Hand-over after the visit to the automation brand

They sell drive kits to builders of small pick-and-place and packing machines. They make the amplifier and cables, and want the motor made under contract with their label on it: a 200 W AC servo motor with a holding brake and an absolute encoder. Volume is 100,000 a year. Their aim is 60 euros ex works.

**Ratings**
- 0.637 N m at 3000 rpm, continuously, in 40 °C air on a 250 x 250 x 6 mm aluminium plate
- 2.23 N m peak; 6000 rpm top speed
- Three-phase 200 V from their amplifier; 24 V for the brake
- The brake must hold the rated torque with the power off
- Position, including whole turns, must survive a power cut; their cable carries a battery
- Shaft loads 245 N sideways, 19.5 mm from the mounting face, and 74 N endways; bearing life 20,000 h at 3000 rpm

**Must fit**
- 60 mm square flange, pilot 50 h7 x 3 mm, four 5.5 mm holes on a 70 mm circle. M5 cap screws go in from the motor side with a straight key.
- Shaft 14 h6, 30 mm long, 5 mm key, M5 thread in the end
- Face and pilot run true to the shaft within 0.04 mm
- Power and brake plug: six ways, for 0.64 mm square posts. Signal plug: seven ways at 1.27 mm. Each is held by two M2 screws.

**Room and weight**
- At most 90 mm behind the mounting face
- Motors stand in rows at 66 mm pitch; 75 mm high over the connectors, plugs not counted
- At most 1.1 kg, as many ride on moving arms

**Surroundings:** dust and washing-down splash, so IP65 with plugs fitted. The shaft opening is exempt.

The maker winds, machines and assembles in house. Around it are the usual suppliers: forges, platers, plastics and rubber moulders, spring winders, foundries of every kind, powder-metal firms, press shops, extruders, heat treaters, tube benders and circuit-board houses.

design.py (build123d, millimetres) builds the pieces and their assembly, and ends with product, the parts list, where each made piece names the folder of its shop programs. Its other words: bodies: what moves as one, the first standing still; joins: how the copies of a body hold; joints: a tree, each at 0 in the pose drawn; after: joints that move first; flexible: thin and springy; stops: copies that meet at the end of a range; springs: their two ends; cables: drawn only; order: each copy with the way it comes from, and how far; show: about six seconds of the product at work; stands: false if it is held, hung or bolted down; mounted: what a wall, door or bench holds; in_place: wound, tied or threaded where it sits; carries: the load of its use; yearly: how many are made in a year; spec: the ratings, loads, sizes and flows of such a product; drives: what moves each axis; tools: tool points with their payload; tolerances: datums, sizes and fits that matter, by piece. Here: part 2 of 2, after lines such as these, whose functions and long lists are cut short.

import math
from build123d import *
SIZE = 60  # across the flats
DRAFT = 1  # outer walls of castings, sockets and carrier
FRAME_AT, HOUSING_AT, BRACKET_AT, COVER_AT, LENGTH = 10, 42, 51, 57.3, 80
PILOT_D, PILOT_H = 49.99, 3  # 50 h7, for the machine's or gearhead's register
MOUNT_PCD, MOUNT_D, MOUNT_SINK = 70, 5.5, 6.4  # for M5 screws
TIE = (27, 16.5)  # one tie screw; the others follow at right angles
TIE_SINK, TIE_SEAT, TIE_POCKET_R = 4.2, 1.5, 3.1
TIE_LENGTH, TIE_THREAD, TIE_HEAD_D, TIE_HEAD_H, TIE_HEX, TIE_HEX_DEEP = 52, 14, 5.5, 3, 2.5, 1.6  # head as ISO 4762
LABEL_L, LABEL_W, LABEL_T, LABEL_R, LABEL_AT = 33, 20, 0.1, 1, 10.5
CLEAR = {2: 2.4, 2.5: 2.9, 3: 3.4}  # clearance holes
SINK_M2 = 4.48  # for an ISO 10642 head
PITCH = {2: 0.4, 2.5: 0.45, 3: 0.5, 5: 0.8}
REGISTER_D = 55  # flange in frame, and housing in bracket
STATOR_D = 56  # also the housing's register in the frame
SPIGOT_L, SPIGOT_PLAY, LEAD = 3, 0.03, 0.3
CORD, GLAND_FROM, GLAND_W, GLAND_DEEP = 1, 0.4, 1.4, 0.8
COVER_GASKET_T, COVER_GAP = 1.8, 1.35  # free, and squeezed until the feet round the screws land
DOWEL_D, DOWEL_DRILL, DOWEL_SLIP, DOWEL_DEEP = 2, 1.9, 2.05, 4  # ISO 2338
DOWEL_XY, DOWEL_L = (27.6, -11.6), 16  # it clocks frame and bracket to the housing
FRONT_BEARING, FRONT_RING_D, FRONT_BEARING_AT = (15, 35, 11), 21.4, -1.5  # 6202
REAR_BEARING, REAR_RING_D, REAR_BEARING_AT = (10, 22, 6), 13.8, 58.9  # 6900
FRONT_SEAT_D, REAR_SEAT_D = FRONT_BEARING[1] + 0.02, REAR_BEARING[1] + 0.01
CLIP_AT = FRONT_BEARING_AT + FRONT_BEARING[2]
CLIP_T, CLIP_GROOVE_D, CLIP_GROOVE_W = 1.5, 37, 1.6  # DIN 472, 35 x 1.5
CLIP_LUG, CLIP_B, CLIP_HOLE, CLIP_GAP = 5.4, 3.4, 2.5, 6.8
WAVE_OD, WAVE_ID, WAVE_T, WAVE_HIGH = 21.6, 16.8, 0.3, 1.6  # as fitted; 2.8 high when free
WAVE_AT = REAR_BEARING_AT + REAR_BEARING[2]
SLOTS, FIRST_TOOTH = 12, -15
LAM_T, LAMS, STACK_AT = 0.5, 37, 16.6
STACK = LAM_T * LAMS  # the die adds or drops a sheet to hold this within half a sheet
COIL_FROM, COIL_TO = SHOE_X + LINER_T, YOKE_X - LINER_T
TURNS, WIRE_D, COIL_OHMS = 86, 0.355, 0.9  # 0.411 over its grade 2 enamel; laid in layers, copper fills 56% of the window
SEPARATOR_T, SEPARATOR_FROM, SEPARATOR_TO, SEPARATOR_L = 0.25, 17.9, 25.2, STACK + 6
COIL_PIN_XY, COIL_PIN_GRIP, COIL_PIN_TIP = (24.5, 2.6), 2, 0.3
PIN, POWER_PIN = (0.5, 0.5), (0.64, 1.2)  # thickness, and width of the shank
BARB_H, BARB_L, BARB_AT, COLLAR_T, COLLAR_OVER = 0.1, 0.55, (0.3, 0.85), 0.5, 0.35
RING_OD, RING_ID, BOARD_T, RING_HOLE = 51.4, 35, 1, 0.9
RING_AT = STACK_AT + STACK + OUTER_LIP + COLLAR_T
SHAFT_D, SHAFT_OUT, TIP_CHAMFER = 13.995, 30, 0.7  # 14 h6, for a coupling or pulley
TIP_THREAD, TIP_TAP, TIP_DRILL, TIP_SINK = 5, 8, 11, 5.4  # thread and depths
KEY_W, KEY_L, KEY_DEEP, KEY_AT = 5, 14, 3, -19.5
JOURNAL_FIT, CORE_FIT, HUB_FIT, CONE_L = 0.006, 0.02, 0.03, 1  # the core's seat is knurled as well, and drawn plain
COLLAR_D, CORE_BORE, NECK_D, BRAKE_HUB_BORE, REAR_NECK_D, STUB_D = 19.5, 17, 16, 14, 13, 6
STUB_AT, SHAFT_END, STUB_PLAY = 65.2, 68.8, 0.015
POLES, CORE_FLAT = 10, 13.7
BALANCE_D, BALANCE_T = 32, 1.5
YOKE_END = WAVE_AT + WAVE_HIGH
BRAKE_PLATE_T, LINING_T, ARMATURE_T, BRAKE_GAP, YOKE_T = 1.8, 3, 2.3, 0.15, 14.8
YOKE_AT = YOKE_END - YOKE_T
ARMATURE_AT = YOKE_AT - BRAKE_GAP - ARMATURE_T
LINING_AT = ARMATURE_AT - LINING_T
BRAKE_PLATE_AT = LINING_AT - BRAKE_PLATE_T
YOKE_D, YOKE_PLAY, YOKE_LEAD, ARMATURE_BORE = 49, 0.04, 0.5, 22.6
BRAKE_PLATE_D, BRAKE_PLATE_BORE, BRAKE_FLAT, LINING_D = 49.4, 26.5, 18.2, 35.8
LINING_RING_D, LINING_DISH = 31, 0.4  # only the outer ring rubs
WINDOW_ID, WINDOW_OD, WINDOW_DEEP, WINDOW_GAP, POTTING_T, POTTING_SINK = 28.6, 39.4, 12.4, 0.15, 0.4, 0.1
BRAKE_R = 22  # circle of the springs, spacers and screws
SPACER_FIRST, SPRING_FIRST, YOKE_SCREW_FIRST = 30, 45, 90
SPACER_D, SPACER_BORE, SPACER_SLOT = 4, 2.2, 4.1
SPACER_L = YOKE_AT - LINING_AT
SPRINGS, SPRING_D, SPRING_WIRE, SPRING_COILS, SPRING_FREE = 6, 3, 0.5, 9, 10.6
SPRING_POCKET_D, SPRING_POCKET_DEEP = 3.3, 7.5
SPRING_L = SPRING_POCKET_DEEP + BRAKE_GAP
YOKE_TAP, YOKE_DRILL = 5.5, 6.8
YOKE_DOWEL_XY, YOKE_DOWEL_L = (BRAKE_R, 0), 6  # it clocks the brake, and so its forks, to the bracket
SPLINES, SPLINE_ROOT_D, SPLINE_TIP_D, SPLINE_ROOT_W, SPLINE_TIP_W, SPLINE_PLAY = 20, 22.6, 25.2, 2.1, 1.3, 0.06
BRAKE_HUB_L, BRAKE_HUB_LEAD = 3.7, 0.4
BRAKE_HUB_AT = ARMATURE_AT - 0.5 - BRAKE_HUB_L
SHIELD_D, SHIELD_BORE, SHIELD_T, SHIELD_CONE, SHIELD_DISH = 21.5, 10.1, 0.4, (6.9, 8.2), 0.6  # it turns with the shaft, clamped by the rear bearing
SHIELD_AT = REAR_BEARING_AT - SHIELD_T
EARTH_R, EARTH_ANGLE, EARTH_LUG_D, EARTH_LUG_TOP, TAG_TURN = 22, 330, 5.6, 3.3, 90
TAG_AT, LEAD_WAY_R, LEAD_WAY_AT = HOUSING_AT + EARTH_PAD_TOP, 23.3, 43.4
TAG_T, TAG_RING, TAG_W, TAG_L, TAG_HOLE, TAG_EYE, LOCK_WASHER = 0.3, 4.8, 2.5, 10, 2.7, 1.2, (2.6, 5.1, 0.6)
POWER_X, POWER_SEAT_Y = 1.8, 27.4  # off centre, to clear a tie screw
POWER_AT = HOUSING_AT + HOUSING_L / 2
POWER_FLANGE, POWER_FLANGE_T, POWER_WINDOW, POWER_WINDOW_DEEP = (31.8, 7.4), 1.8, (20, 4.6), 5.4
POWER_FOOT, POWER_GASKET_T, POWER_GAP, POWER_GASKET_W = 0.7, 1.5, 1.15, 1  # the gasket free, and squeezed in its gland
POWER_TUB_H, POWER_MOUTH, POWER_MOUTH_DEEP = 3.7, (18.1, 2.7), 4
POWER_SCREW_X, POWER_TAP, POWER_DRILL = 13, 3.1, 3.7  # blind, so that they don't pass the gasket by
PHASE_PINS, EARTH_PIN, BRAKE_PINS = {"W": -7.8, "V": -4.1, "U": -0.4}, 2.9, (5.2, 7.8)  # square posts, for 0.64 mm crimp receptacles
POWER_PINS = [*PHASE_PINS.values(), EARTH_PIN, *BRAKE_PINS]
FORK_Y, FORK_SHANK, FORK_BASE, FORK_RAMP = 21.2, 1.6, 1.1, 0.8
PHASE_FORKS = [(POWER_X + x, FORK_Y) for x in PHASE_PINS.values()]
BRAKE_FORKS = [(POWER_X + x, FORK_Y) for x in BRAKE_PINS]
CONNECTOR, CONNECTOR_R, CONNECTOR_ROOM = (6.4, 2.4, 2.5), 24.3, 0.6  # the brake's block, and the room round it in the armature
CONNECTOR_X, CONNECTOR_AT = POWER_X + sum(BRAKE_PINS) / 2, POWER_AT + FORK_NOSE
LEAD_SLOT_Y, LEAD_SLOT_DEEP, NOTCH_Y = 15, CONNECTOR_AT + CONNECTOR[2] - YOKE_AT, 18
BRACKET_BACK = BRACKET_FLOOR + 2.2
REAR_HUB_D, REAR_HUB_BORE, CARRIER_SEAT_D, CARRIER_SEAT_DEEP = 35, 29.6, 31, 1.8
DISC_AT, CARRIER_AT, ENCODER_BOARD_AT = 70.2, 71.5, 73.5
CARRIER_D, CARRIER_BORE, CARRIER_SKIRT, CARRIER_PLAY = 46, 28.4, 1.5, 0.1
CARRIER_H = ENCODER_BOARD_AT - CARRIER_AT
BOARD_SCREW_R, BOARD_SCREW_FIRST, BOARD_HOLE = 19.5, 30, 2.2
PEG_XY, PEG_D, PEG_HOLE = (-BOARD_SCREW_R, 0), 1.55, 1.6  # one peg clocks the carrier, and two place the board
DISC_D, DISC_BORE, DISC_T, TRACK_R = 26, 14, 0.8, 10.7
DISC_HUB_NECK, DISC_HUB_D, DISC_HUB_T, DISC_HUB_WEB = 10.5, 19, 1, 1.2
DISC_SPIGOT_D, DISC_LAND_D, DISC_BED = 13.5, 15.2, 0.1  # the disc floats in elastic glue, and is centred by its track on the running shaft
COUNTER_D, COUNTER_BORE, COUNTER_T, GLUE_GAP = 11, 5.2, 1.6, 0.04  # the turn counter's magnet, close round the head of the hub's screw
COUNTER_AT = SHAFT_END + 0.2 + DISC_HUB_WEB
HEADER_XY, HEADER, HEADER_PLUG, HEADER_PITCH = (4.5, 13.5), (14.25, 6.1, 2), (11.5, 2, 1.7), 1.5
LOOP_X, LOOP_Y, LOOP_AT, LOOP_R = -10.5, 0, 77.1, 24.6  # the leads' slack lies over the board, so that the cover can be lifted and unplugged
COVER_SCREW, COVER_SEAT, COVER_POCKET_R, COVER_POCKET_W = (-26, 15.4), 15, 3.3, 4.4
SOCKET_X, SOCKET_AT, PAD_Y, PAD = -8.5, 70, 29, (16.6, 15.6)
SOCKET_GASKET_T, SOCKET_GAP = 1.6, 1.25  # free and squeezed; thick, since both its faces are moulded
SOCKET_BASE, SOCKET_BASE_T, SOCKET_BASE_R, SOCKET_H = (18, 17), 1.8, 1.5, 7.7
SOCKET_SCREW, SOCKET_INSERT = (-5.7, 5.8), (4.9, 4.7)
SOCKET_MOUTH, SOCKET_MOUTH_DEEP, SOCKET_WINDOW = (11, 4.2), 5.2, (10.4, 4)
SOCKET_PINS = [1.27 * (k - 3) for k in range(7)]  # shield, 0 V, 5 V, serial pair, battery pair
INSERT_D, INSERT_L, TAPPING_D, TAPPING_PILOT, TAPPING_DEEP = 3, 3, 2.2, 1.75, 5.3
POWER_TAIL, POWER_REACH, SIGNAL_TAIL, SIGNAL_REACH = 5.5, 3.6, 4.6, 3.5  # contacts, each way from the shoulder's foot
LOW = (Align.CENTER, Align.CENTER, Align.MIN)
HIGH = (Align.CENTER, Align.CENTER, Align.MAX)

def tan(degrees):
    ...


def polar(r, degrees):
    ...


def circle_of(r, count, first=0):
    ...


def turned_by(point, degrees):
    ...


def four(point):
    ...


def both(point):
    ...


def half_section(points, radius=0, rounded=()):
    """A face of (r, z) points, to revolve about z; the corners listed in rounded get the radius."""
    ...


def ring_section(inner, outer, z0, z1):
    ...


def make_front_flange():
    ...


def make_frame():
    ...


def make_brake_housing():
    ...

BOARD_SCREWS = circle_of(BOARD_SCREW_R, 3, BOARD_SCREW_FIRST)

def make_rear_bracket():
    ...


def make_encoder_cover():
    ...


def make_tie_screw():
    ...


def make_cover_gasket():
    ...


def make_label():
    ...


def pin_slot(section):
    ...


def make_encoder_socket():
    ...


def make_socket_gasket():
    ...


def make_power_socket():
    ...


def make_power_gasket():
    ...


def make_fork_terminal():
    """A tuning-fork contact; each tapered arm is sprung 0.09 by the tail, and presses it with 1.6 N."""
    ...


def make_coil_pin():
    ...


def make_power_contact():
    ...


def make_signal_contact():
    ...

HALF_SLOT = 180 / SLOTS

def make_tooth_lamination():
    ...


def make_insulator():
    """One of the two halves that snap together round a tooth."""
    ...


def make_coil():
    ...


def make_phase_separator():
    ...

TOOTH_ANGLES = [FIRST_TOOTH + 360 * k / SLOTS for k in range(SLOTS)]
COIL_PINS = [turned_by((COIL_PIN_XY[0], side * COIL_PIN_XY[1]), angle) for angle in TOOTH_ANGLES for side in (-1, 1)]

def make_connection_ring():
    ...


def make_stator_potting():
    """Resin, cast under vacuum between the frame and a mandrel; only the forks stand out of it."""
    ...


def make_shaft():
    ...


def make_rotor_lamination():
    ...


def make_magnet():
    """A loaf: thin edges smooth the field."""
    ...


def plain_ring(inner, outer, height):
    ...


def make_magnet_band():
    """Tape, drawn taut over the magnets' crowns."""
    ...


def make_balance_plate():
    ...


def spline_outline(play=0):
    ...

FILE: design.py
BRAKE_HUB_TOP = [(SPLINE_TIP_D / 2 - 2 * BRAKE_HUB_LEAD, BRAKE_HUB_L), (SPLINE_TIP_D / 2 + 2 * BRAKE_HUB_LEAD, BRAKE_HUB_L - 2 * BRAKE_HUB_LEAD)]  # leads the disc on


def make_brake_hub():
    with BuildPart() as hub:
        extrude(spline_outline(), amount=BRAKE_HUB_L)
        revolve(half_section([*BRAKE_HUB_TOP, (BRAKE_HUB_TOP[-1][0], BRAKE_HUB_L)]), Axis.Z, mode=Mode.SUBTRACT)
        Hole(BRAKE_HUB_BORE / 2)
    return hub.part


LINING_FACE = [(0, LINING_DISH), (SPLINE_TIP_D / 2 + 2 * SPLINE_PLAY, LINING_DISH), (LINING_RING_D / 2, 0)]
LINING_RIM = [(LINING_D / 2 - LINING_T * tan(DRAFT), 0), (LINING_D / 2, LINING_T)]
LINING_SECTION = LINING_FACE + LINING_RIM + [(r, LINING_T - z) for r, z in reversed(LINING_FACE)]


def make_friction_disc():
    with BuildPart() as disc:  # lining throughout, without a steel core
        revolve(half_section(LINING_SECTION), Axis.Z)
        extrude(spline_outline(SPLINE_PLAY), amount=LINING_T, mode=Mode.SUBTRACT)
    return disc.part


def rim_corners(sketch):
    return [v for v in sketch.vertices() if math.hypot(v.X, v.Y) > BRAKE_PLATE_D / 2 - 0.01 and abs(v.Y) > 0.01]


def make_brake_plate():
    with BuildPart() as plate:
        with BuildSketch() as outline:  # three flats pass the power socket and the earth lug
            Circle(BRAKE_PLATE_D / 2)
            RegularPolygon(BRAKE_FLAT, 3, major_radius=False, rotation=SPACER_FIRST, mode=Mode.INTERSECT)
            fillet(rim_corners(outline), 1.25)
        extrude(amount=BRAKE_PLATE_T)
        Hole(BRAKE_PLATE_BORE / 2)
        with PolarLocations(BRAKE_R, 3, SPACER_FIRST):
            Hole(CLEAR[2] / 2)
            Cone(SINK_M2 / 2, 0, SINK_M2 / 2, align=LOW, mode=Mode.SUBTRACT)
    return plate.part


def make_armature():
    with BuildPart() as armature:
        with BuildSketch() as outline:
            Circle(BRAKE_PLATE_D / 2)
            with PolarLocations(BRAKE_R + SPACER_SLOT, 3, SPACER_FIRST):
                SlotCenterToCenter(2 * SPACER_SLOT, SPACER_SLOT, mode=Mode.SUBTRACT)
            with Locations((CONNECTOR_X, NOTCH_Y)):
                RectangleRounded(CONNECTOR[0] + 2 * CONNECTOR_ROOM, 10, 1.25, align=(Align.CENTER, Align.MIN), mode=Mode.SUBTRACT)
            fillet(rim_corners(outline), 1.25)
        extrude(amount=ARMATURE_T)
        Hole(ARMATURE_BORE / 2)
    return armature.part


YOKE_RIM = [((YOKE_D - YOKE_PLAY) / 2 - LEAD, 0), ((YOKE_D - YOKE_PLAY) / 2, LEAD), ((YOKE_D - YOKE_PLAY) / 2, YOKE_T - LEAD), ((YOKE_D - YOKE_PLAY) / 2 - LEAD, YOKE_T)]
YOKE_BORE = [(REAR_SEAT_D / 2 + YOKE_LEAD, 0), (REAR_SEAT_D / 2, YOKE_LEAD), (REAR_SEAT_D / 2, YOKE_T)]
SPRING_SEATS = circle_of(BRAKE_R, SPRINGS, SPRING_FIRST)


def make_brake_yoke():
    with BuildPart() as yoke:
        revolve(half_section([*YOKE_RIM, *reversed(YOKE_BORE)]), Axis.Z)
        revolve(ring_section(WINDOW_ID, WINDOW_OD, 0, WINDOW_DEEP), Axis.Z, mode=Mode.SUBTRACT)
        with Locations(*SPRING_SEATS):
            Cylinder(SPRING_POCKET_D / 2, SPRING_POCKET_DEEP, align=LOW, mode=Mode.SUBTRACT)
        with PolarLocations(BRAKE_R, 3, SPACER_FIRST):
            Cylinder(2 / 2, YOKE_TAP, align=LOW, mode=Mode.SUBTRACT)
            Cylinder((2 - PITCH[2]) / 2, YOKE_DRILL, align=LOW, mode=Mode.SUBTRACT)
        with Locations((0, 0, YOKE_T)):
            with PolarLocations(BRAKE_R, 3, YOKE_SCREW_FIRST):
                Cylinder(2.5 / 2, YOKE_TAP, align=HIGH, mode=Mode.SUBTRACT)
                Cylinder((2.5 - PITCH[2.5]) / 2, YOKE_DRILL, align=HIGH, mode=Mode.SUBTRACT)
            with Locations(YOKE_DOWEL_XY):
                Cylinder(DOWEL_D / 2, DOWEL_DEEP + LEAD, align=HIGH, mode=Mode.SUBTRACT)
                Cylinder(DOWEL_DRILL / 2, DOWEL_DEEP + 1, align=HIGH, mode=Mode.SUBTRACT)
        with Locations((CONNECTOR_X, LEAD_SLOT_Y)):
            Box(CONNECTOR[0], YOKE_D / 2, LEAD_SLOT_DEEP, align=(Align.CENTER, Align.MIN, Align.MIN), mode=Mode.SUBTRACT)
    return yoke.part


def make_brake_connector():
    """The block in the yoke's slot that holds the coil's two forks."""
    with BuildPart() as block:
        with BuildSketch():
            Rectangle(CONNECTOR[0] - GLUE_GAP, CONNECTOR[1])
            with Locations((-CONNECTOR_X, -FORK_Y)):
                Circle(CONNECTOR_R, mode=Mode.INTERSECT)
        extrude(amount=CONNECTOR[2])
        with Locations(*[(x - CONNECTOR_X, 0) for x, _ in BRAKE_FORKS]):
            Box(*reversed(pin_slot(PIN)), FORK_SHANK + 0.2, align=LOW, mode=Mode.SUBTRACT)
    return block.part


BRAKE_COIL_H = WINDOW_DEEP - POTTING_T - POTTING_SINK


def make_brake_coil():
    return plain_ring(WINDOW_ID + 2 * WINDOW_GAP, WINDOW_OD - 2 * WINDOW_GAP, BRAKE_COIL_H)


def make_brake_potting():
    return plain_ring(WINDOW_ID, WINDOW_OD, POTTING_T)


def make_brake_spacer():
    return plain_ring(SPACER_BORE, SPACER_D, SPACER_L)


def make_brake_spring():
    return plain_ring(SPRING_D - 2 * SPRING_WIRE, SPRING_D, SPRING_L)


SHIELD_FRONT = [(SHIELD_BORE / 2, 0), (SHIELD_CONE[0], 0), (SHIELD_CONE[1], -SHIELD_DISH), (SHIELD_D / 2, -SHIELD_DISH)]
SHIELD_MITRE = SHIELD_T * math.tan(math.atan2(SHIELD_DISH, SHIELD_CONE[1] - SHIELD_CONE[0]) / 2)
SHIELD_REAR = [(r + SHIELD_MITRE * (r in SHIELD_CONE), z + SHIELD_T) for r, z in SHIELD_FRONT]


def make_dust_shield():
    with BuildPart() as shield:
        revolve(half_section(SHIELD_FRONT + SHIELD_REAR[::-1], 1, (1, 2, 5, 6)), Axis.Z)
    return shield.part


# ---------------------------------------------------------------- Encoder

DISC_SEAT = DISC_AT - STUB_AT
DISC_HUB_TOP = DISC_SEAT + DISC_T
DISC_HUB_PROFILE = [
    (STUB_D / 2 + LEAD, 0), (DISC_HUB_NECK / 2, 0), (DISC_HUB_NECK / 2, DISC_SEAT - DISC_HUB_T), (DISC_HUB_D / 2, DISC_SEAT - DISC_HUB_T),
    (DISC_HUB_D / 2, DISC_SEAT - DISC_BED), (DISC_LAND_D / 2 + 2 * DISC_BED, DISC_SEAT - DISC_BED), (DISC_LAND_D / 2, DISC_SEAT),
    (DISC_SPIGOT_D / 2, DISC_SEAT), (DISC_SPIGOT_D / 2, DISC_HUB_TOP - 0.2), (DISC_SPIGOT_D / 2 - 0.2, DISC_HUB_TOP),
    ((COUNTER_D + GLUE_GAP) / 2, DISC_HUB_TOP), ((COUNTER_D + GLUE_GAP) / 2, COUNTER_AT - STUB_AT), (CLEAR[2.5] / 2, COUNTER_AT - STUB_AT),
    (CLEAR[2.5] / 2, COUNTER_AT - STUB_AT - DISC_HUB_WEB), (STUB_D / 2, COUNTER_AT - STUB_AT - DISC_HUB_WEB), (STUB_D / 2, LEAD)]


def make_encoder_hub():
    with BuildPart() as hub:
        revolve(half_section(DISC_HUB_PROFILE), Axis.Z)
    return hub.part


def make_code_disc():
    return plain_ring(DISC_BORE, DISC_D, DISC_T)


def make_counter_magnet():
    return plain_ring(COUNTER_BORE, COUNTER_D, COUNTER_T)


def make_encoder_carrier():
    bore, skirt = CARRIER_BORE / 2, (CARRIER_SEAT_D - CARRIER_PLAY) / 2
    section = [(bore, -CARRIER_SKIRT), (skirt - LEAD, -CARRIER_SKIRT), (skirt, LEAD - CARRIER_SKIRT), (skirt, 0),
               (CARRIER_D / 2, 0), (CARRIER_D / 2 - CARRIER_H * tan(DRAFT), CARRIER_H), (bore + (CARRIER_H + CARRIER_SKIRT) * tan(DRAFT), CARRIER_H)]
    with BuildPart() as carrier:
        revolve(half_section(section), Axis.Z)
        with Locations(*BOARD_SCREWS):
            Hole(BOARD_HOLE / 2)
        with Locations(PEG_XY):
            Cylinder(PEG_D / 2, CARRIER_SKIRT, align=HIGH)
        with Locations(*[(*p, CARRIER_H) for p in both(PEG_XY)]):
            Cylinder(PEG_D / 2, BOARD_T + LEAD, align=LOW)
        pegs = carrier.edges().filter_by(GeomType.CIRCLE).filter_by(lambda e: e.radius < BOARD_HOLE / 2 - 0.1).group_by(Axis.Z)
        chamfer(pegs[0] + pegs[-1], LEAD)
    return carrier.part


def make_encoder_board():
    with BuildPart() as board:
        Cylinder(CARRIER_D / 2, BOARD_T, align=LOW)
        with Locations(*BOARD_SCREWS):
            Hole(BOARD_HOLE / 2)
        with Locations(*both(PEG_XY)):
            Hole(PEG_HOLE / 2)
    return board.part


# ---------------------------------------------------------------- Bought parts

def make_dowel(length):
    with BuildPart() as dowel:
        Cylinder(DOWEL_D / 2, length, align=LOW)
        chamfer(dowel.edges().filter_by(GeomType.CIRCLE), 0.2)
    return dowel.part


def make_header():
    with BuildPart() as header:
        Box(*HEADER, align=LOW)
        with Locations((0, -(HEADER[1] + HEADER_PLUG[1]) / 2, HEADER[2] / 2)):
            Box(*HEADER_PLUG)
    return header.part


def make_earth_tag():
    with BuildPart() as tag:
        with BuildSketch():
            Circle(TAG_RING / 2)
            with Locations((TAG_L / 2, 0)):
                SlotOverall(TAG_L, TAG_W)
            Circle(TAG_HOLE / 2, mode=Mode.SUBTRACT)
            with Locations((TAG_L - TAG_W / 2, 0)):
                Circle(TAG_EYE / 2, mode=Mode.SUBTRACT)
        extrude(amount=TAG_T)
    return tag.part


def make_lock_washer():
    with BuildPart() as washer:  # pressed flat
        add(plain_ring(*LOCK_WASHER))
        Box(LOCK_WASHER[1], 0.3, LOCK_WASHER[2], align=Align.MIN, mode=Mode.SUBTRACT)
    return washer.part


def make_inner_ring(bearing, ring_d):
    """The inner ring, with the groove that runs under each shield's edge."""
    bore, r, w = bearing[0] / 2, ring_d / 2, bearing[2]
    groove = (r - bore) / 5
    face = [(bore, 0.3), (bore + 0.3, 0), (r - groove, 0), (r - groove, 2 * groove), (r, 2 * groove)]
    with BuildPart() as ring:
        revolve(half_section(face + [(radius, w - z) for radius, z in reversed(face)]), Axis.Z)
    return ring.part


def make_outer_ring(bearing, ring_d):
    """The outer ring with its shields, balls and cage."""
    r, lip, w = bearing[1] / 2, bearing[1] / 2 - (bearing[1] - ring_d) / 4, bearing[2]
    inner = ring_d / 2 + 0.05
    face = [(inner, 0.3), (lip, 0.3), (lip, 0), (r - 0.3, 0), (r, 0.3)]
    with BuildPart() as ring:
        revolve(half_section(face + [(radius, w - z) for radius, z in reversed(face)]), Axis.Z)
    return ring.part


def make_circlip():
    outer = CLIP_GROOVE_D / 2
    reach, across = outer - CLIP_LUG + CLIP_HOLE, CLIP_GAP / 2 + CLIP_HOLE
    turn = math.asin(across / reach)
    with BuildPart() as ring:
        with BuildSketch() as flat:
            Circle(outer + CLIP_B)
            with Locations((0, -0.2 * CLIP_B)):
                Circle(outer - 0.8 * CLIP_B, mode=Mode.SUBTRACT)
            with Locations(Rotation(0, 0, math.degrees(turn))):
                with Locations((-CLIP_GAP / 4, -outer)):
                    Rectangle(2 * CLIP_HOLE + CLIP_GAP / 2, 2 * CLIP_LUG)
            mirror(about=Plane.YZ)
            Circle(outer, mode=Mode.INTERSECT)
            Rectangle(CLIP_GAP, 2 * outer, align=(Align.CENTER, Align.MAX), mode=Mode.SUBTRACT)
            fillet(flat.vertices(), 0.2 * CLIP_B)
            with Locations(*[(side * across, -reach * math.cos(turn)) for side in (-1, 1)]):
                Circle(CLIP_HOLE / 2, mode=Mode.SUBTRACT)
        extrude(amount=CLIP_T)
    return ring.part


def wave_edge(r):
    wave = (WAVE_HIGH - WAVE_T) / 2
    return Edge.make_spline([(*polar(r, a), wave + wave * math.cos(math.radians(3 * a))) for a in range(0, 360, 10)], periodic=True)


def make_wave_washer():
    with BuildPart() as washer:
        extrude(Face.make_surface_from_curves(wave_edge(WAVE_ID / 2), wave_edge(WAVE_OD / 2)), amount=WAVE_T, dir=(0, 0, 1))
    return washer.part


def make_key():
    with BuildPart() as key:
        with BuildSketch():
            SlotOverall(KEY_L, KEY_W)
        extrude(amount=KEY_W)
        chamfer(key.edges().group_by(Axis.Z)[0] + key.edges().group_by(Axis.Z)[-1], 0.3)
    return key.part


def make_o_ring(register):
    with BuildPart() as ring:
        Torus((register - CORD) / 2, CORD / 2)
    return ring.part


HEADS = {  # diameter, height, edge radius, hexagon or None for a cross recess
    ("cap", 2.5): (4.5, 2.5, 0.25, 2), ("button", 2.5): (4.7, 1.4, 1.15, 1.5),
    ("pan", 3): (5.6, 2.4, 1.3, None), ("pan", 2.5): (5, 2.1, 1.1, None), ("pan", 2): (4, 1.6, 0.9, None), ("pan", TAPPING_D): (4.2, 1.8, 0.9, None)}


def make_screw(kind, d, length):
    with BuildPart() as screw:
        Cylinder(d / 2, length, align=HIGH)
        chamfer(screw.faces().sort_by(Axis.Z)[0].edges(), 0.12 * d)
        if kind == "countersunk":
            top, hexagon = 0, 1.3
            Cone(d / 2, 1.12 * d, 0.62 * d, align=HIGH)
        else:
            head, top, edge, hexagon = HEADS[kind, d]
            Cylinder(head / 2, top, align=LOW)
            fillet(screw.faces().sort_by(Axis.Z)[-1].edges(), edge)
        with BuildSketch(Plane.XY.offset(top)):
            if hexagon:
                RegularPolygon(hexagon / 2, 6, major_radius=False)
            else:
                Rectangle(d, d / 4)
                Rectangle(d / 4, d)
        extrude(amount=-0.42 * d, mode=Mode.SUBTRACT)
    return screw.part


def make_insert():
    with BuildPart() as insert:
        revolve(ring_section(2, INSERT_D, -INSERT_L, 0), Axis.Z)
    return insert.part


# ---------------------------------------------------------------- Assembly

MOTOR = Plane(origin=(0, 0, SIZE / 2), x_dir=(-1, 0, 0), z_dir=(0, 1, 0)).location
FLIP = Rotation(180, 0, 0)
UP = Rotation(-90, 0, 0)
SOCKET_Y = PAD_Y + SOCKET_GAP
GLAND_MIDDLE = GLAND_FROM + GLAND_W / 2


def at(station, xy=(0, 0), turn=0):
    return MOTOR * Location((*xy, station), (0, 0, turn))


def upright(section):
    """Stands a flat pin up along z."""
    return Location((section[0] / 2, 0, 0), (0, -90, 0))


def on_power_socket(x, z):
    return at(POWER_AT, (POWER_X, POWER_SEAT_Y + POWER_FOOT)) * UP * Pos(x, 0, z)


def on_encoder_socket(xy, z):
    return at(SOCKET_AT, (SOCKET_X, SOCKET_Y)) * UP * Pos(*xy, z)


if __name__ == "__main__":
    tooth_lamination, rotor_lamination, insulator, coil = make_tooth_lamination(), make_rotor_lamination(), make_insulator(), make_coil()
    coil_pin, power_contact, signal_contact, fork = make_coil_pin(), make_power_contact(), make_signal_contact(), make_fork_terminal()
    magnet, balance_plate, spacer, spring = make_magnet(), make_balance_plate(), make_brake_spacer(), make_brake_spring()
    o_ring, insert, separator = make_o_ring(REGISTER_D), make_insert(), make_phase_separator()
    tie_screw, cover_screw, yoke_screw = make_tie_screw(), make_screw("pan", 3, 20), make_screw("cap", 2.5, 6)
    plate_screw, power_screw = make_screw("countersunk", 2, 12), make_screw("countersunk", 2, 5)
    board_screw, socket_screw = make_screw("pan", 2, 6), make_screw("pan", TAPPING_D, 6.5)
    middle = STACK_AT + STACK / 2
    earth = polar(EARTH_R, EARTH_ANGLE)
    fork_places = [at(RING_AT + BOARD_T, p, 90) for p in PHASE_FORKS] + [at(CONNECTOR_AT, p, 90) * FLIP for p in BRAKE_FORKS]
    assembly = Compound(children=[
        at(0) * make_front_flange(),  # Front flange-1
        at(FRAME_AT) * make_frame(),  # Frame-1
        at(HOUSING_AT) * make_brake_housing(),  # Brake housing-1
        at(BRACKET_AT) * make_rear_bracket(),  # Rear bracket-1
        at(COVER_AT) * make_encoder_cover(),  # Encoder cover-1
        at(COVER_AT - (COVER_GAP + COVER_GASKET_T) / 2) * make_cover_gasket(),  # Cover gasket-1
        at(LABEL_AT + LABEL_L / 2, (-SIZE / 2, 0)) * Rotation(0, -90, 0) * make_label(),  # Label-1
        *[at(station) * o_ring for station in (FRAME_AT + GLAND_MIDDLE, BRACKET_AT + GLAND_MIDDLE)],  # End O-ring
        at(HOUSING_AT - GLAND_MIDDLE) * make_o_ring(STATOR_D),  # Middle O-ring-1
        *[at(BRACKET_AT + TIE_SEAT, p) * tie_screw for p in four(TIE)],  # Tie screw
        *[at(COVER_AT + COVER_SEAT, p) * cover_screw for p in four(COVER_SCREW)],  # Cover screw
        at(POWER_AT - DOWEL_L / 2, DOWEL_XY) * make_dowel(DOWEL_L),  # Dowel-1

        *[at(STACK_AT + LAM_T * k, turn=a) * tooth_lamination for a in TOOTH_ANGLES for k in range(LAMS)],  # Tooth lamination
        *[at(middle, turn=a) * side * insulator for a in TOOTH_ANGLES for side in (FLIP, Location())],  # Insulator
        *[at(middle, turn=a) * coil for a in TOOTH_ANGLES],  # Coil
        *[at(RING_AT - COLLAR_T, p, TOOTH_ANGLES[k // 2]) * upright(PIN) * coil_pin for k, p in enumerate(COIL_PINS)],  # Coil pin
        *[at(middle, turn=a + HALF_SLOT) * UP * Pos(0, 0, -SEPARATOR_T / 2) * separator for a in TOOTH_ANGLES],  # Phase separator
        at(RING_AT) * make_connection_ring(),  # Connection ring-1
        *[where * upright(PIN) * fork for where in fork_places],  # Fork terminal
        at(0) * make_stator_potting(),  # Stator potting-1

        at(0) * make_shaft(),  # Shaft-1
        at(KEY_AT, (SHAFT_D / 2 - KEY_DEEP, 0)) * Rotation(0, 90, 0) * make_key(),  # Key-1
        *[at(STACK_AT + LAM_T * k) * rotor_lamination for k in range(LAMS)],  # Rotor lamination
        *[at(station) * balance_plate for station in (STACK_AT - BALANCE_T, STACK_AT + STACK)],  # Balance plate
        *[at(STACK_AT, turn=360 * k / POLES) * Pos(CORE_FLAT, 0, 0) * magnet for k in range(POLES)],  # Magnet
        at(STACK_AT) * make_magnet_band(),  # Magnet band-1
        at(FRONT_BEARING_AT) * make_inner_ring(FRONT_BEARING, FRONT_RING_D),  # Front bearing inner ring-1
        at(FRONT_BEARING_AT) * make_outer_ring(FRONT_BEARING, FRONT_RING_D),  # Front bearing outer ring-1
        at(CLIP_AT) * make_circlip(),  # Circlip-1
        at(REAR_BEARING_AT) * make_inner_ring(REAR_BEARING, REAR_RING_D),  # Rear bearing inner ring-1
        at(REAR_BEARING_AT) * make_outer_ring(REAR_BEARING, REAR_RING_D),  # Rear bearing outer ring-1
        at(WAVE_AT) * make_wave_washer(),  # Wave washer-1

        at(BRAKE_HUB_AT) * make_brake_hub(),  # Brake hub-1
        at(BRAKE_PLATE_AT) * make_brake_plate(),  # Brake plate-1
        at(LINING_AT) * make_friction_disc(),  # Friction disc-1
        at(ARMATURE_AT) * make_armature(),  # Armature-1
        at(YOKE_AT) * make_brake_yoke(),  # Brake yoke-1
        at(YOKE_AT + POTTING_SINK + POTTING_T) * make_brake_coil(),  # Brake coil-1
        at(YOKE_AT + POTTING_SINK) * make_brake_potting(),  # Brake potting-1
        at(CONNECTOR_AT, (CONNECTOR_X, FORK_Y)) * make_brake_connector(),  # Brake connector-1
        *[at(YOKE_AT - BRAKE_GAP, p) * spring for p in SPRING_SEATS],  # Brake spring
        *[at(LINING_AT, p) * spacer for p in circle_of(BRAKE_R, 3, SPACER_FIRST)],  # Brake spacer
        *[at(BRAKE_PLATE_AT, p) * FLIP * plate_screw for p in circle_of(BRAKE_R, 3, SPACER_FIRST)],  # Plate screw
        *[at(BRACKET_AT + BRACKET_BACK, p) * yoke_screw for p in circle_of(BRAKE_R, 3, YOKE_SCREW_FIRST)],  # Yoke screw
        at(YOKE_END - DOWEL_DEEP, YOKE_DOWEL_XY) * make_dowel(YOKE_DOWEL_L),  # Yoke dowel-1
        at(SHIELD_AT) * make_dust_shield(),  # Dust shield-1

        on_power_socket(0, -(POWER_GAP + POWER_GASKET_T) / 2) * make_power_gasket(),  # Power gasket-1
        on_power_socket(0, 0) * make_power_socket(),  # Power socket-1
        *[on_power_socket(x, POWER_FLANGE_T - POWER_MOUTH_DEEP) * upright(POWER_PIN) * power_contact for x in POWER_PINS],  # Power contact
        *[on_power_socket(side * POWER_SCREW_X, POWER_FLANGE_T) * power_screw for side in (-1, 1)],  # Power socket screw
        at(TAG_AT, earth, EARTH_ANGLE + TAG_TURN) * make_earth_tag(),  # Earth tag-1
        at(TAG_AT + TAG_T, earth) * make_lock_washer(),  # Lock washer-1
        at(TAG_AT + TAG_T + LOCK_WASHER[2], earth) * make_screw("pan", 2.5, 4),  # Earth screw-1

        at(STUB_AT) * make_encoder_hub(),  # Encoder hub-1
        at(DISC_AT) * make_code_disc(),  # Code disc-1
        at(COUNTER_AT) * make_counter_magnet(),  # Counter magnet-1
        at(COUNTER_AT) * make_screw("button", 2.5, 6),  # Hub screw-1
        at(CARRIER_AT) * make_encoder_carrier(),  # Encoder carrier-1

        at(ENCODER_BOARD_AT) * make_encoder_board(),  # Encoder board-1
        at(ENCODER_BOARD_AT + BOARD_T, HEADER_XY) * make_header(),  # Encoder header-1
        *[at(ENCODER_BOARD_AT + BOARD_T, p) * board_screw for p in BOARD_SCREWS],  # Board screw
        on_encoder_socket((0, 0), -(SOCKET_GAP + SOCKET_GASKET_T) / 2) * make_socket_gasket(),  # Socket gasket-1
        on_encoder_socket((0, 0), 0) * make_encoder_socket(),  # Encoder socket-1
        *[on_encoder_socket((x, 0), SOCKET_H - SOCKET_MOUTH_DEEP) * upright(PIN) * signal_contact for x in SOCKET_PINS],  # Signal contact
        *[on_encoder_socket(p, SOCKET_H) * insert for p in both(SOCKET_INSERT)],  # Plug insert
        *[on_encoder_socket(p, SOCKET_BASE_T) * socket_screw for p in both(SOCKET_SCREW)],  # Encoder socket screw
    ])


# ---------------------------------------------------------------- Product

FRONT, REAR, ABOVE, BELOW = [0, -1, 0], [0, 1, 0], [0, 0, 1], [0, 0, -1]


def place(x, y, station):
    """A point of the motor in the product's frame."""
    return [round(-x, 3), round(station, 3), round(SIZE / 2 + y, 3)]


def way(x, y, z):
    return [round(-x, 3), round(z, 3), round(y, 3)]


def copies(name, count, first=1):
    return [f"{name}-{k}" for k in range(first, first + count)]


def put(names, source, travel):
    return {"put": [names] if isinstance(names, str) else names, "from": source, "travel": travel}


def made(name, material, finish, **more):
    return {name: {"folder": name.lower().replace(" ", "_"), "material": material, "finish": finish, **more}}


def female(d, start, end):
    return {"male": False, "d": d, "pitch": PITCH[d], "from": list(start), "to": list(end)}


def band(d, station, least, most):
    """The limits of a diameter that is drawn as d."""
    return {"at": [0, 0, station], "d": d, "size": [round(least - d, 3), round(most - d, 3)]}


def lead(d, colour, *points):
    """A wire through (x, y, station) points, each with its direction."""
    return {"d": d, "finish": colour, "through": [["housing", place(*p), way(*v)] for p, v in points]}


def tooth_steps(k):
    stack, angle = copies("Tooth lamination", LAMS, k * LAMS + 1), TOOTH_ANGLES[k]
    return {"group": f"tooth {k + 1}", "steps": [
        {"put": stack[:1]}, *[put(name, REAR, 5) for name in stack[1:]],
        put(f"Insulator-{2 * k + 1}", way(*polar(1, angle - 90), 0), 10), put(f"Insulator-{2 * k + 2}", way(*polar(1, angle + 90), 0), 10),
        put(copies("Coil pin", 2, 2 * k + 1), REAR, 6), {"put": [f"Coil-{k + 1}"], "in_place": "wound"}]}


def tooth_joins(k):
    stack, halves, pins = copies("Tooth lamination", LAMS, k * LAMS + 1), copies("Insulator", 2, 2 * k + 1), copies("Coil pin", 2, 2 * k + 1)
    return [*[[a, b, "glue"] for a, b in zip(stack, stack[1:])],  # bonded in the die
            [stack[LAMS // 2], "Frame-1", "glue"],  # the whole ring of teeth is shrunk in, with retaining compound, and potted
            [*halves, "snap"], *[[f"Coil-{k + 1}", half, "tie"] for half in halves],
            *[[pin, half, "press"] for pin, half in zip(pins, halves)], *[[pin, "Connection ring-1", "solder"] for pin in pins]]


def coil_end(angle, side):
    def point(x, z):
        return (*turned_by((x, side * COIL_PIN_XY[1]), angle), z)
    out, z = (*polar(1, angle), 0), RING_AT - COLLAR_T / 2
    return lead(WIRE_D, "copper", (point(COIL_TO - 2, z - 0.75), (*out[:2], 0.4)), (point(COIL_PIN_XY[0] - 0.5, z), out))


EARTH_EYE = [a + b for a, b in zip(polar(EARTH_R, EARTH_ANGLE), polar(TAG_L - TAG_W / 2, EARTH_ANGLE + TAG_TURN))]


def earth_lead():
    """It lies along the housing's bore, in front of the brake; both ends are soldered before the housing is fitted."""
    along = [((*polar(LEAD_WAY_R, a), LEAD_WAY_AT), (*polar(1, a + 90), 0)) for a in (15, 40, 65)]
    return lead(1.3, "green plastic", ((*EARTH_EYE, TAG_AT), (0, 0.3, -1)), *along, ((POWER_X + EARTH_PIN, FORK_Y, POWER_AT - POWER_PIN[1] / 2), (-0.2, 0, 1)))


def brake_lead(x):
    """An end of the brake's coil, led along the yoke's slot to its fork."""
    rim = math.sqrt((WINDOW_OD / 2 - WINDOW_GAP) ** 2 - x * x)
    return lead(0.2, "copper", ((x, rim, CONNECTOR_AT + 1), (0, 1, -0.5)), ((x, FORK_Y - CONNECTOR[1] / 2 - 0.4, CONNECTOR_AT - 0.2), (0, 1, -0.6)),
                ((x, FORK_Y - PIN[0] / 2, CONNECTOR_AT - FORK_BASE / 2), (0, 1, 0)))


def signal_lead(k, colour):
    x, lane, plug_x = SOCKET_X + SOCKET_PINS[k], LOOP_X + HEADER_PITCH * (k - 3), HEADER_XY[0] - HEADER_PITCH * (k - 3)
    y, tail = math.sqrt(LOOP_R ** 2 - x * x), SOCKET_Y + SOCKET_H - SOCKET_MOUTH_DEEP - SIGNAL_TAIL
    plug = (plug_x, HEADER_XY[1] - HEADER[1] / 2 - HEADER_PLUG[1], ENCODER_BOARD_AT + BOARD_T + HEADER[2] / 2)
    return lead(0.6, colour + " plastic", ((x, tail, SOCKET_AT), (0, -1, 0)), (((x + lane) / 2, y, ENCODER_BOARD_AT), (0, -0.1, 1)),
                ((lane, y - 4, LOOP_AT), (0, -1, 0)), ((lane, LOOP_Y, LOOP_AT), (0, -1, 0)), (((lane + plug_x) / 2, LOOP_Y - (plug_x - lane) / 2, LOOP_AT), (1, 0, 0)),
                ((plug_x, LOOP_Y, LOOP_AT), (0, 1, 0)), (plug, (0, 1, 0)))


BLACK, RESIN = "#26231f paint", "PBT-GF30 V0"
CORE = copies("Rotor lamination", LAMS)
MAGNETS = copies("Magnet", POLES)
FORKS, SEPARATORS = copies("Fork terminal", 5), copies("Phase separator", SLOTS)
FRONT_RINGS = ["Front bearing inner ring-1", "Front bearing outer ring-1"]
REAR_RINGS = ["Rear bearing inner ring-1", "Rear bearing outer ring-1"]
RATED, PEAK, TOP_RPM, SIDE_LOAD, END_LOAD = 0.637, 2.23, 6000, 245, 74
DRIVE_END = band(SHAFT_D, -2 * PILOT_H, 13.989, 14)  # 14 h6
FRONT_JOURNAL = band(FRONT_BEARING[0] + JOURNAL_FIT, FRONT_BEARING_AT + FRONT_BEARING[2] / 2, 15.001, 15.009)  # 15 k5; its grip takes the thrust toward the rear
REAR_JOURNAL = band(REAR_BEARING[0] + JOURNAL_FIT, REAR_BEARING_AT + REAR_BEARING[2] / 2, 10.001, 10.007)  # 10 k5
PILOT = band(PILOT_D, -PILOT_H / 2, 49.975, 50)  # 50 h7; it and the mounting face run true to the shaft within 0.04

product = {
    "name": "AC servo motor, 60 mm flange, 200 W",
    "yearly": 100000,
    "pieces": {
        **made("Front flange", "aluminium A380", "aluminium", inside=BLACK, threads=[female(3, (*p, 0), (*p, FRAME_AT)) for p in four(TIE)]),
        **made("Frame", "aluminium 6063-T6", BLACK),
        **made("Brake housing", "aluminium A380", BLACK),
        **made("Rear bracket", "aluminium A380", BLACK),
        **made("Encoder cover", RESIN, "#2b2824 plastic"),
        **made("Cover gasket", "rubber NBR", "black rubber"),
        **made("Tie screw", "bolt steel 23MnB4", "zinc steel", threads=[{"male": True, "d": 3, "pitch": PITCH[3], "from": [0, 0, -TIE_LENGTH], "to": [0, 0, TIE_THREAD - TIE_LENGTH]}]),
        **made("Label", "PET", "white plastic"),
        **made("Tooth lamination", "electrical steel M400-50A", "grey steel"),
        **made("Insulator", "PA6 V0", "#e8e2cf plastic"),
        **made("Coil pin", "brass C260", "tin"),
        **made("Phase separator", "PET", "white plastic"),
        **made("Connection ring", "FR4", "green"),
        **made("Fork terminal", "phosphor bronze", "tin", flexible=True),
        **made("Shaft", "steel C45", "bright steel"),
        **made("Rotor lamination", "electrical steel M400-50A", "grey steel"),
        **made("Balance plate", "brass C260", "brass"),
        **made("Brake hub", "sintered steel", "grey steel"),
        **made("Brake plate", "steel DC01", "grey steel"),
        **made("Friction disc", "bakelite", "#6b4226 plastic"),
        **made("Armature", "steel DC01", "grey steel"),
        **made("Brake yoke", "sintered steel", "grey steel"),
        **made("Brake connector", "PA6 V0", "#e8e2cf plastic"),
        **made("Brake spring", "spring steel", "bright steel"),
        **made("Brake spacer", "free-cutting steel 11SMnPb30", "zinc steel"),
        **made("Dust shield", "galvanised steel DX51D", "zinc steel"),
        **made("Power socket", RESIN, "black plastic"),
        **made("Power gasket", "rubber NBR", "black rubber"),
        **made("Power contact", "brass C260", "tin"),
        **made("Encoder hub", "aluminium 6061-T6", "aluminium"),
        **made("Encoder carrier", RESIN, "black plastic"),
        **made("Encoder board", "FR4", "green"),
        **made("Socket gasket", "rubber NBR", "black rubber"),
        **made("Encoder socket", RESIN, "#22272b plastic"),
        **made("Signal contact", "brass C260", "gold"),
        "Coil": {"bought": f"grade 2 enamelled copper wire {WIRE_D} mm, {TURNS} turns wound on the tooth, {COIL_OHMS} ohm", "material": "copper", "finish": "copper", "grams": 4.7},
        "Stator potting": {"bought": "mineral-filled epoxy potting resin, class F", "material": "epoxy", "finish": "#3a3632 plastic", "grams": 15},
        "Magnet": {"bought": "neodymium loaf magnet N45SH, 8 x 2.7 x 18.5, coated", "material": "neodymium", "finish": "nickel", "grams": 2.6},
        "Magnet band": {"bought": "resin-impregnated glass banding tape 0.2 mm", "material": "glass fibre", "finish": "#d9cf9a plastic", "grams": 0.7},
        "Brake coil": {"bought": "self-bonding enamelled copper wire 0.19 mm, 1200 turns, 78 ohm, 24 V 7.4 W", "material": "copper", "finish": "copper", "grams": 32.5},
        "Brake potting": {"bought": "epoxy potting resin", "material": "epoxy", "finish": "#b3342a plastic", "grams": 0.35},
        "Code disc": {"bought": "reflective chrome-on-glass code disc 26 x 14 x 0.8", "material": "glass", "finish": "chrome", "grams": 0.75},
        "Counter magnet": {"bought": "ring magnet N42SH, 11 x 5.2 x 1.6, magnetised across", "material": "neodymium", "finish": "nickel", "grams": 0.9},
        "Encoder header": {"bought": "Molex Pico-Lock 7-way side-entry header with its latched plug, 105 C", "material": "PA6", "finish": "black plastic", "grams": 0.4},
        "Earth tag": {"bought": "solder tag M2.5, straight", "material": "brass, tinned", "finish": "tinned", "grams": 0.076},
        "Key": {"bought": "parallel key DIN6885 A 5 x 5 x 14, steel C45", "material": "steel C45", "finish": "bright steel", "grams": 2.5},
        "Circlip": {"bought": "bore circlip DIN 472 35 x 1.5, groove 37 x 1.6", "material": "spring steel", "finish": "blackened spring steel", "grams": 3.5},
        "Wave washer": {"bought": "bearing preload wave spring for a 22 mm bore, 21.6 x 16.8 x 0.3, free 2.8, 62 N at 1.6", "material": "spring steel", "finish": "bright steel", "grams": 0.35, "flexible": True},
        "Front bearing inner ring": {"bought": "BEARING 6202"},
        "Front bearing outer ring": {"bought": "BEARING 6202"},
        "Rear bearing inner ring": {"bought": "BEARING 6900"},
        "Rear bearing outer ring": {"bought": "BEARING 6900"},
        "End O-ring": {"bought": "ORING 53x1", "material": "rubber NBR"},
        "Middle O-ring": {"bought": "ORING 54x1", "material": "rubber NBR"},
        "Dowel": {"bought": "ISO2338 2x16"},
        "Yoke dowel": {"bought": "ISO2338 2x6"},
        "Cover screw": {"bought": "ISO7045 M3x20", "finish": "blackened steel"},
        "Yoke screw": {"bought": "ISO4762 M2.5x6"},
        "Plate screw": {"bought": "ISO10642 M2x12"},
        "Power socket screw": {"bought": "ISO10642 M2x5"},
        "Earth screw": {"bought": "ISO7045 M2.5x4"},
        "Lock washer": {"bought": "split lock washer DIN 127 B, 2.6 x 5.1 x 0.6", "material": "spring steel", "finish": "zinc steel", "grams": 0.07},
        "Hub screw": {"bought": "ISO7380 M2.5x6", "material": "stainless steel 316", "finish": "stainless steel"},  # A4-70, not magnetic: it stands in the turn counter's field
        "Board screw": {"bought": "ISO7045 M2x6"},
        "Encoder socket screw": {"bought": "TAPPING 2.2x6.5", "finish": "blackened steel"},
        "Plug insert": {"bought": "INSERT M2x3"},
    },
    # The friction disc floats on its splines, and is clear of both faces once the brake lets go; it is listed with the rotor
    "bodies": {
        "housing": ["Frame-1"],
        "rotor": ["Shaft-1", "Key-1", *CORE, *MAGNETS, *copies("Balance plate", 2), "Magnet band-1", FRONT_RINGS[0], REAR_RINGS[0],
                  "Brake hub-1", "Friction disc-1", "Dust shield-1", "Encoder hub-1", "Code disc-1", "Counter magnet-1", "Hub screw-1"],
        "armature": ["Armature-1"],
    },
    "joins": [
        *[join for k in range(SLOTS) for join in tooth_joins(k)],
        *[[name, "Stator potting-1", "glue"] for name in ("Frame-1", "Connection ring-1", *SEPARATORS)],
        *[[name, "Connection ring-1", "solder"] for name in FORKS[:3]], *[[name, "Brake connector-1", "press"] for name in FORKS[3:]],
        *[[name, f"Power contact-{k}", "clamp"] for name, k in zip(FORKS, (1, 2, 3, 5, 6))],
        *[[a, b, "glue"] for a, b in zip(CORE, CORE[1:])],  # bonded in the die
        *[[name, "Shaft-1", "press"] for name in (*CORE, *copies("Balance plate", 2), "Brake hub-1", "Key-1", FRONT_RINGS[0], REAR_RINGS[0])],
        *[[name, CORE[LAMS // 2], "glue"] for name in MAGNETS],  # along the whole core
        *[[name, other, "glue"] for name in MAGNETS for other in ("Magnet band-1", *copies("Balance plate", 2))],
        [FRONT_RINGS[1], "Front flange-1", "glue"],  # retaining compound
        ["Circlip-1", "Front flange-1", "snap"], ["Dowel-1", "Brake housing-1", "press"], ["Yoke dowel-1", "Brake yoke-1", "press"],
        ["Hub screw-1", "Shaft-1", "glue"],  # thread lock, here and in the next two lines
        *[[name, "Brake yoke-1", "glue"] for name in copies("Plate screw", 3) + copies("Yoke screw", 3)],
        *[[name, "Rear bracket-1", "glue"] for name in copies("Board screw", 3)],
        ["Brake coil-1", "Brake yoke-1", "glue"], ["Brake potting-1", "Brake yoke-1", "glue"], ["Brake connector-1", "Brake yoke-1", "glue"],
        ["Code disc-1", "Encoder hub-1", "glue"], ["Counter magnet-1", "Encoder hub-1", "glue"],
        ["Encoder header-1", "Encoder board-1", "solder"],
        *[[name, "Power socket-1", "press"] for name in copies("Power contact", 6)],
        *[[name, "Encoder socket-1", "press"] for name in copies("Signal contact", 7)],
        *[[name, "Encoder socket-1", "press"] for name in copies("Plug insert", 2)],  # knurled, and sunk in hot
        ["Label-1", "Frame-1", "glue"],
    ],
    "joints": [  # the brake's coil draws the armature back, and its springs return it
        {"name": "brake", "type": "slide", "on": "housing", "moves": "armature", "at": place(0, 0, ARMATURE_AT), "axis": REAR, "range": [0, BRAKE_GAP]},
        {"name": "shaft", "type": "hinge", "on": "housing", "moves": "rotor", "at": place(0, 0, 0), "axis": FRONT, "after": {"brake": BRAKE_GAP}},
    ],
    "stops": [
        {"joint": "brake", "at": 0, "between": ["Armature-1", "Friction disc-1"]},
        {"joint": "brake", "at": BRAKE_GAP, "between": ["Armature-1", "Brake yoke-1"]},
    ],
    "springs": [{"copy": f"Brake spring-{k + 1}", "from": ["armature", place(*p, YOKE_AT - BRAKE_GAP)], "to": ["housing", place(*p, YOKE_AT + SPRING_POCKET_DEEP)]}
                for k, p in enumerate(SPRING_SEATS)],
    "drives": [{"joint": "shaft", "by": ["Coil-1", "Magnet-1"], "rated": RATED, "peak": PEAK, "speed": 6 * TOP_RPM, "brake": True}],
    "tools": [{"on": "Shaft-1", "at": place(0, 0, KEY_AT), "payload_kg": round(SIDE_LOAD / 9.81)}],
    # Supply. The amplifier, with its fuses, overload protection and stop circuit (safe torque off), stands in a cabinet; its cables end at the two sockets.
    #   Motor: three-phase 200 V from the amplifier, 1.6 A rated, 5.8 A peak: power contacts 1 to 3, forks 1 to 3, connection ring, coils.
    #   Earth: power contact 4, green lead, tag under its own screw on a bare pad of the brake housing.
    #   Brake: 24 V, 0.3 A through the amplifier's brake relay: power contacts 5 and 6, forks 4 and 5, brake coil. It holds when the supply is cut.
    #   Encoder: 5 V, 0.1 A from the amplifier, and 3.6 V from the battery in its cable, which a diode keeps from being charged: signal contacts, seven leads, header, board.
    "cables": [
        earth_lead(), *[brake_lead(x) for x, _ in BRAKE_FORKS],
        *[signal_lead(k, colour) for k, colour in enumerate(("green", "black", "red", "blue", "white", "orange", "grey"))],
        *[coil_end(angle, side) for angle in TOOTH_ANGLES for side in (-1, 1)],
    ],
    "order": [
        *[tooth_steps(k) for k in range(SLOTS)],
        {"group": "ring", "steps": [{"put": ["Connection ring-1"]}, put(FORKS[:3], REAR, 4)]},
        {"group": "stator", "steps": [
            {"put": ["@tooth 1"]}, *[put(f"@tooth {k + 1}", REAR, 32) for k in range(1, SLOTS)], put(SEPARATORS, REAR, 30), put("@ring", REAR, 5)]},
        {"group": "core", "steps": [{"put": CORE[:1]}, *[put(name, REAR, 5) for name in CORE[1:]]]},
        {"group": "rotor", "steps": [
            {"put": ["Shaft-1"]}, put("Balance plate-1", REAR, 60), put("@core", REAR, 60), put(MAGNETS, REAR, 25), put("Balance plate-2", REAR, 40),
            {"put": ["Magnet band-1"], "in_place": "wound"}, put("Brake hub-1", REAR, 30), put("Dust shield-1", REAR, 14), put(REAR_RINGS, REAR, 14)]},
        {"group": "front end", "steps": [
            {"put": ["Front flange-1"]}, put(FRONT_RINGS, REAR, 18), put("Circlip-1", REAR, 8), put("End O-ring-1", REAR, 5), put("@rotor", REAR, 48)]},
        {"group": "power socket", "steps": [{"put": ["Power socket-1"]}, put(copies("Power contact", 6), ABOVE, 8), put("Power gasket-1", BELOW, 8)]},
        {"group": "housing", "steps": [
            {"put": ["Brake housing-1"]}, put("Dowel-1", REAR, 18), put("@power socket", ABOVE, 10), put(copies("Power socket screw", 2), ABOVE, 10),
            put("Earth tag-1", REAR, 10), put("Lock washer-1", REAR, 10), put("Earth screw-1", REAR, 14), put("Middle O-ring-1", FRONT, 5), put("End O-ring-2", REAR, 5)]},
        {"group": "connector", "steps": [{"put": ["Brake connector-1"]}, put(FORKS[3:], FRONT, 4)]},
        {"group": "brake", "steps": [  # the disc is centred on a mandrel while the plate is screwed down
            {"put": ["Brake yoke-1"]}, put("Yoke dowel-1", REAR, 6), put("Brake coil-1", FRONT, 15), put("@connector", FRONT, 5),
            {"put": ["Brake potting-1"], "in_place": "poured"},
            put(copies("Brake spring", SPRINGS), FRONT, 10), put("Armature-1", FRONT, 8), put(copies("Brake spacer", 3), FRONT, 8),
            put("Friction disc-1", FRONT, 8), put("Brake plate-1", FRONT, 8), put(copies("Plate screw", 3), FRONT, 15)]},
        {"group": "bracket", "steps": [
            {"put": ["Rear bracket-1"]}, put("@brake", FRONT, 18), put(copies("Yoke screw", 3), REAR, 12), put("Wave washer-1", FRONT, 25)]},
        {"group": "hub", "steps": [{"put": ["Encoder hub-1"]}, put("Counter magnet-1", REAR, 5)]},
        {"group": "board", "steps": [{"put": ["Encoder board-1"]}, put("Encoder header-1", REAR, 5)]},
        {"group": "encoder socket", "steps": [{"put": ["Encoder socket-1"]}, put(copies("Signal contact", 7), ABOVE, 12), put(copies("Plug insert", 2), ABOVE, 6)]},
        {"group": "cover", "steps": [
            {"put": ["Encoder cover-1"]}, put("Socket gasket-1", ABOVE, 5), put("@encoder socket", ABOVE, 8), put(copies("Encoder socket screw", 2), ABOVE, 14)]},
        put("@stator", ABOVE, 60), put("Frame-1", FRONT, 35), {"put": ["Stator potting-1"], "in_place": "poured"},  # the mandrel holds the forks true to the frame's dowel hole
        put("@front end", FRONT, 62), put("@housing", REAR, 34), put("@bracket", REAR, 28), put(copies("Tie screw", 4), REAR, 70),
        # Here the closed motor, with its openings masked, goes between centres on its own shaft for the flange's finishing cut.
        put("@hub", REAR, 10), put("Hub screw-1", REAR, 12), put("Code disc-1", REAR, 5),
        put("Encoder carrier-1", REAR, 5), put("@board", REAR, 5), put(copies("Board screw", 3), REAR, 10),
        put("Cover gasket-1", REAR, 24), put("@cover", REAR, 24), put(copies("Cover screw", 4), REAR, 30),
        put("Label-1", [1, 0, 0], 5), put("Key-1", [-1, 0, 0], 8),
    ],
    "show": [
        {"move": {"brake": BRAKE_GAP}, "seconds": 0.3},
        {"move": {"shaft": 90}, "seconds": 0.6}, {"move": {"shaft": 180}, "seconds": 0.6},
        {"move": {"shaft": 1080}, "seconds": 2.2, "steady": True}, {"move": {"shaft": 0}, "seconds": 2},
        {"move": {"brake": 0}, "seconds": 0.3},
    ],
    "tolerances": {"Shaft": {"features": [DRIVE_END, FRONT_JOURNAL, REAR_JOURNAL]}, "Front flange": {"features": [PILOT]}},
    "carries": [{"on": ["Shaft-1"], "newtons": SIDE_LOAD}],
    "stands": False,
    "mounted": ["Front flange-1"],
    "spec": {
        "size": [SIZE, SHAFT_OUT + LENGTH, 68],
        "grams": 900,
        "volts": 200, "watts": 200,  # at the shaft; the brake has a 24 V supply of its own
        "ip": 65,  # with both plugs on, and not at the shaft, which has no seal
        "mates": [["Front flange-1", f"PCD {MOUNT_PCD}"], ["Shaft-1", f"M{TIP_THREAD}"]],
        "loads": [{"on": "Shaft-1", "newtons": END_LOAD, "way": REAR, "at": place(0, 0, -SHAFT_OUT)}, {"joint": "shaft", "newton_metres": PEAK}],
    },
}
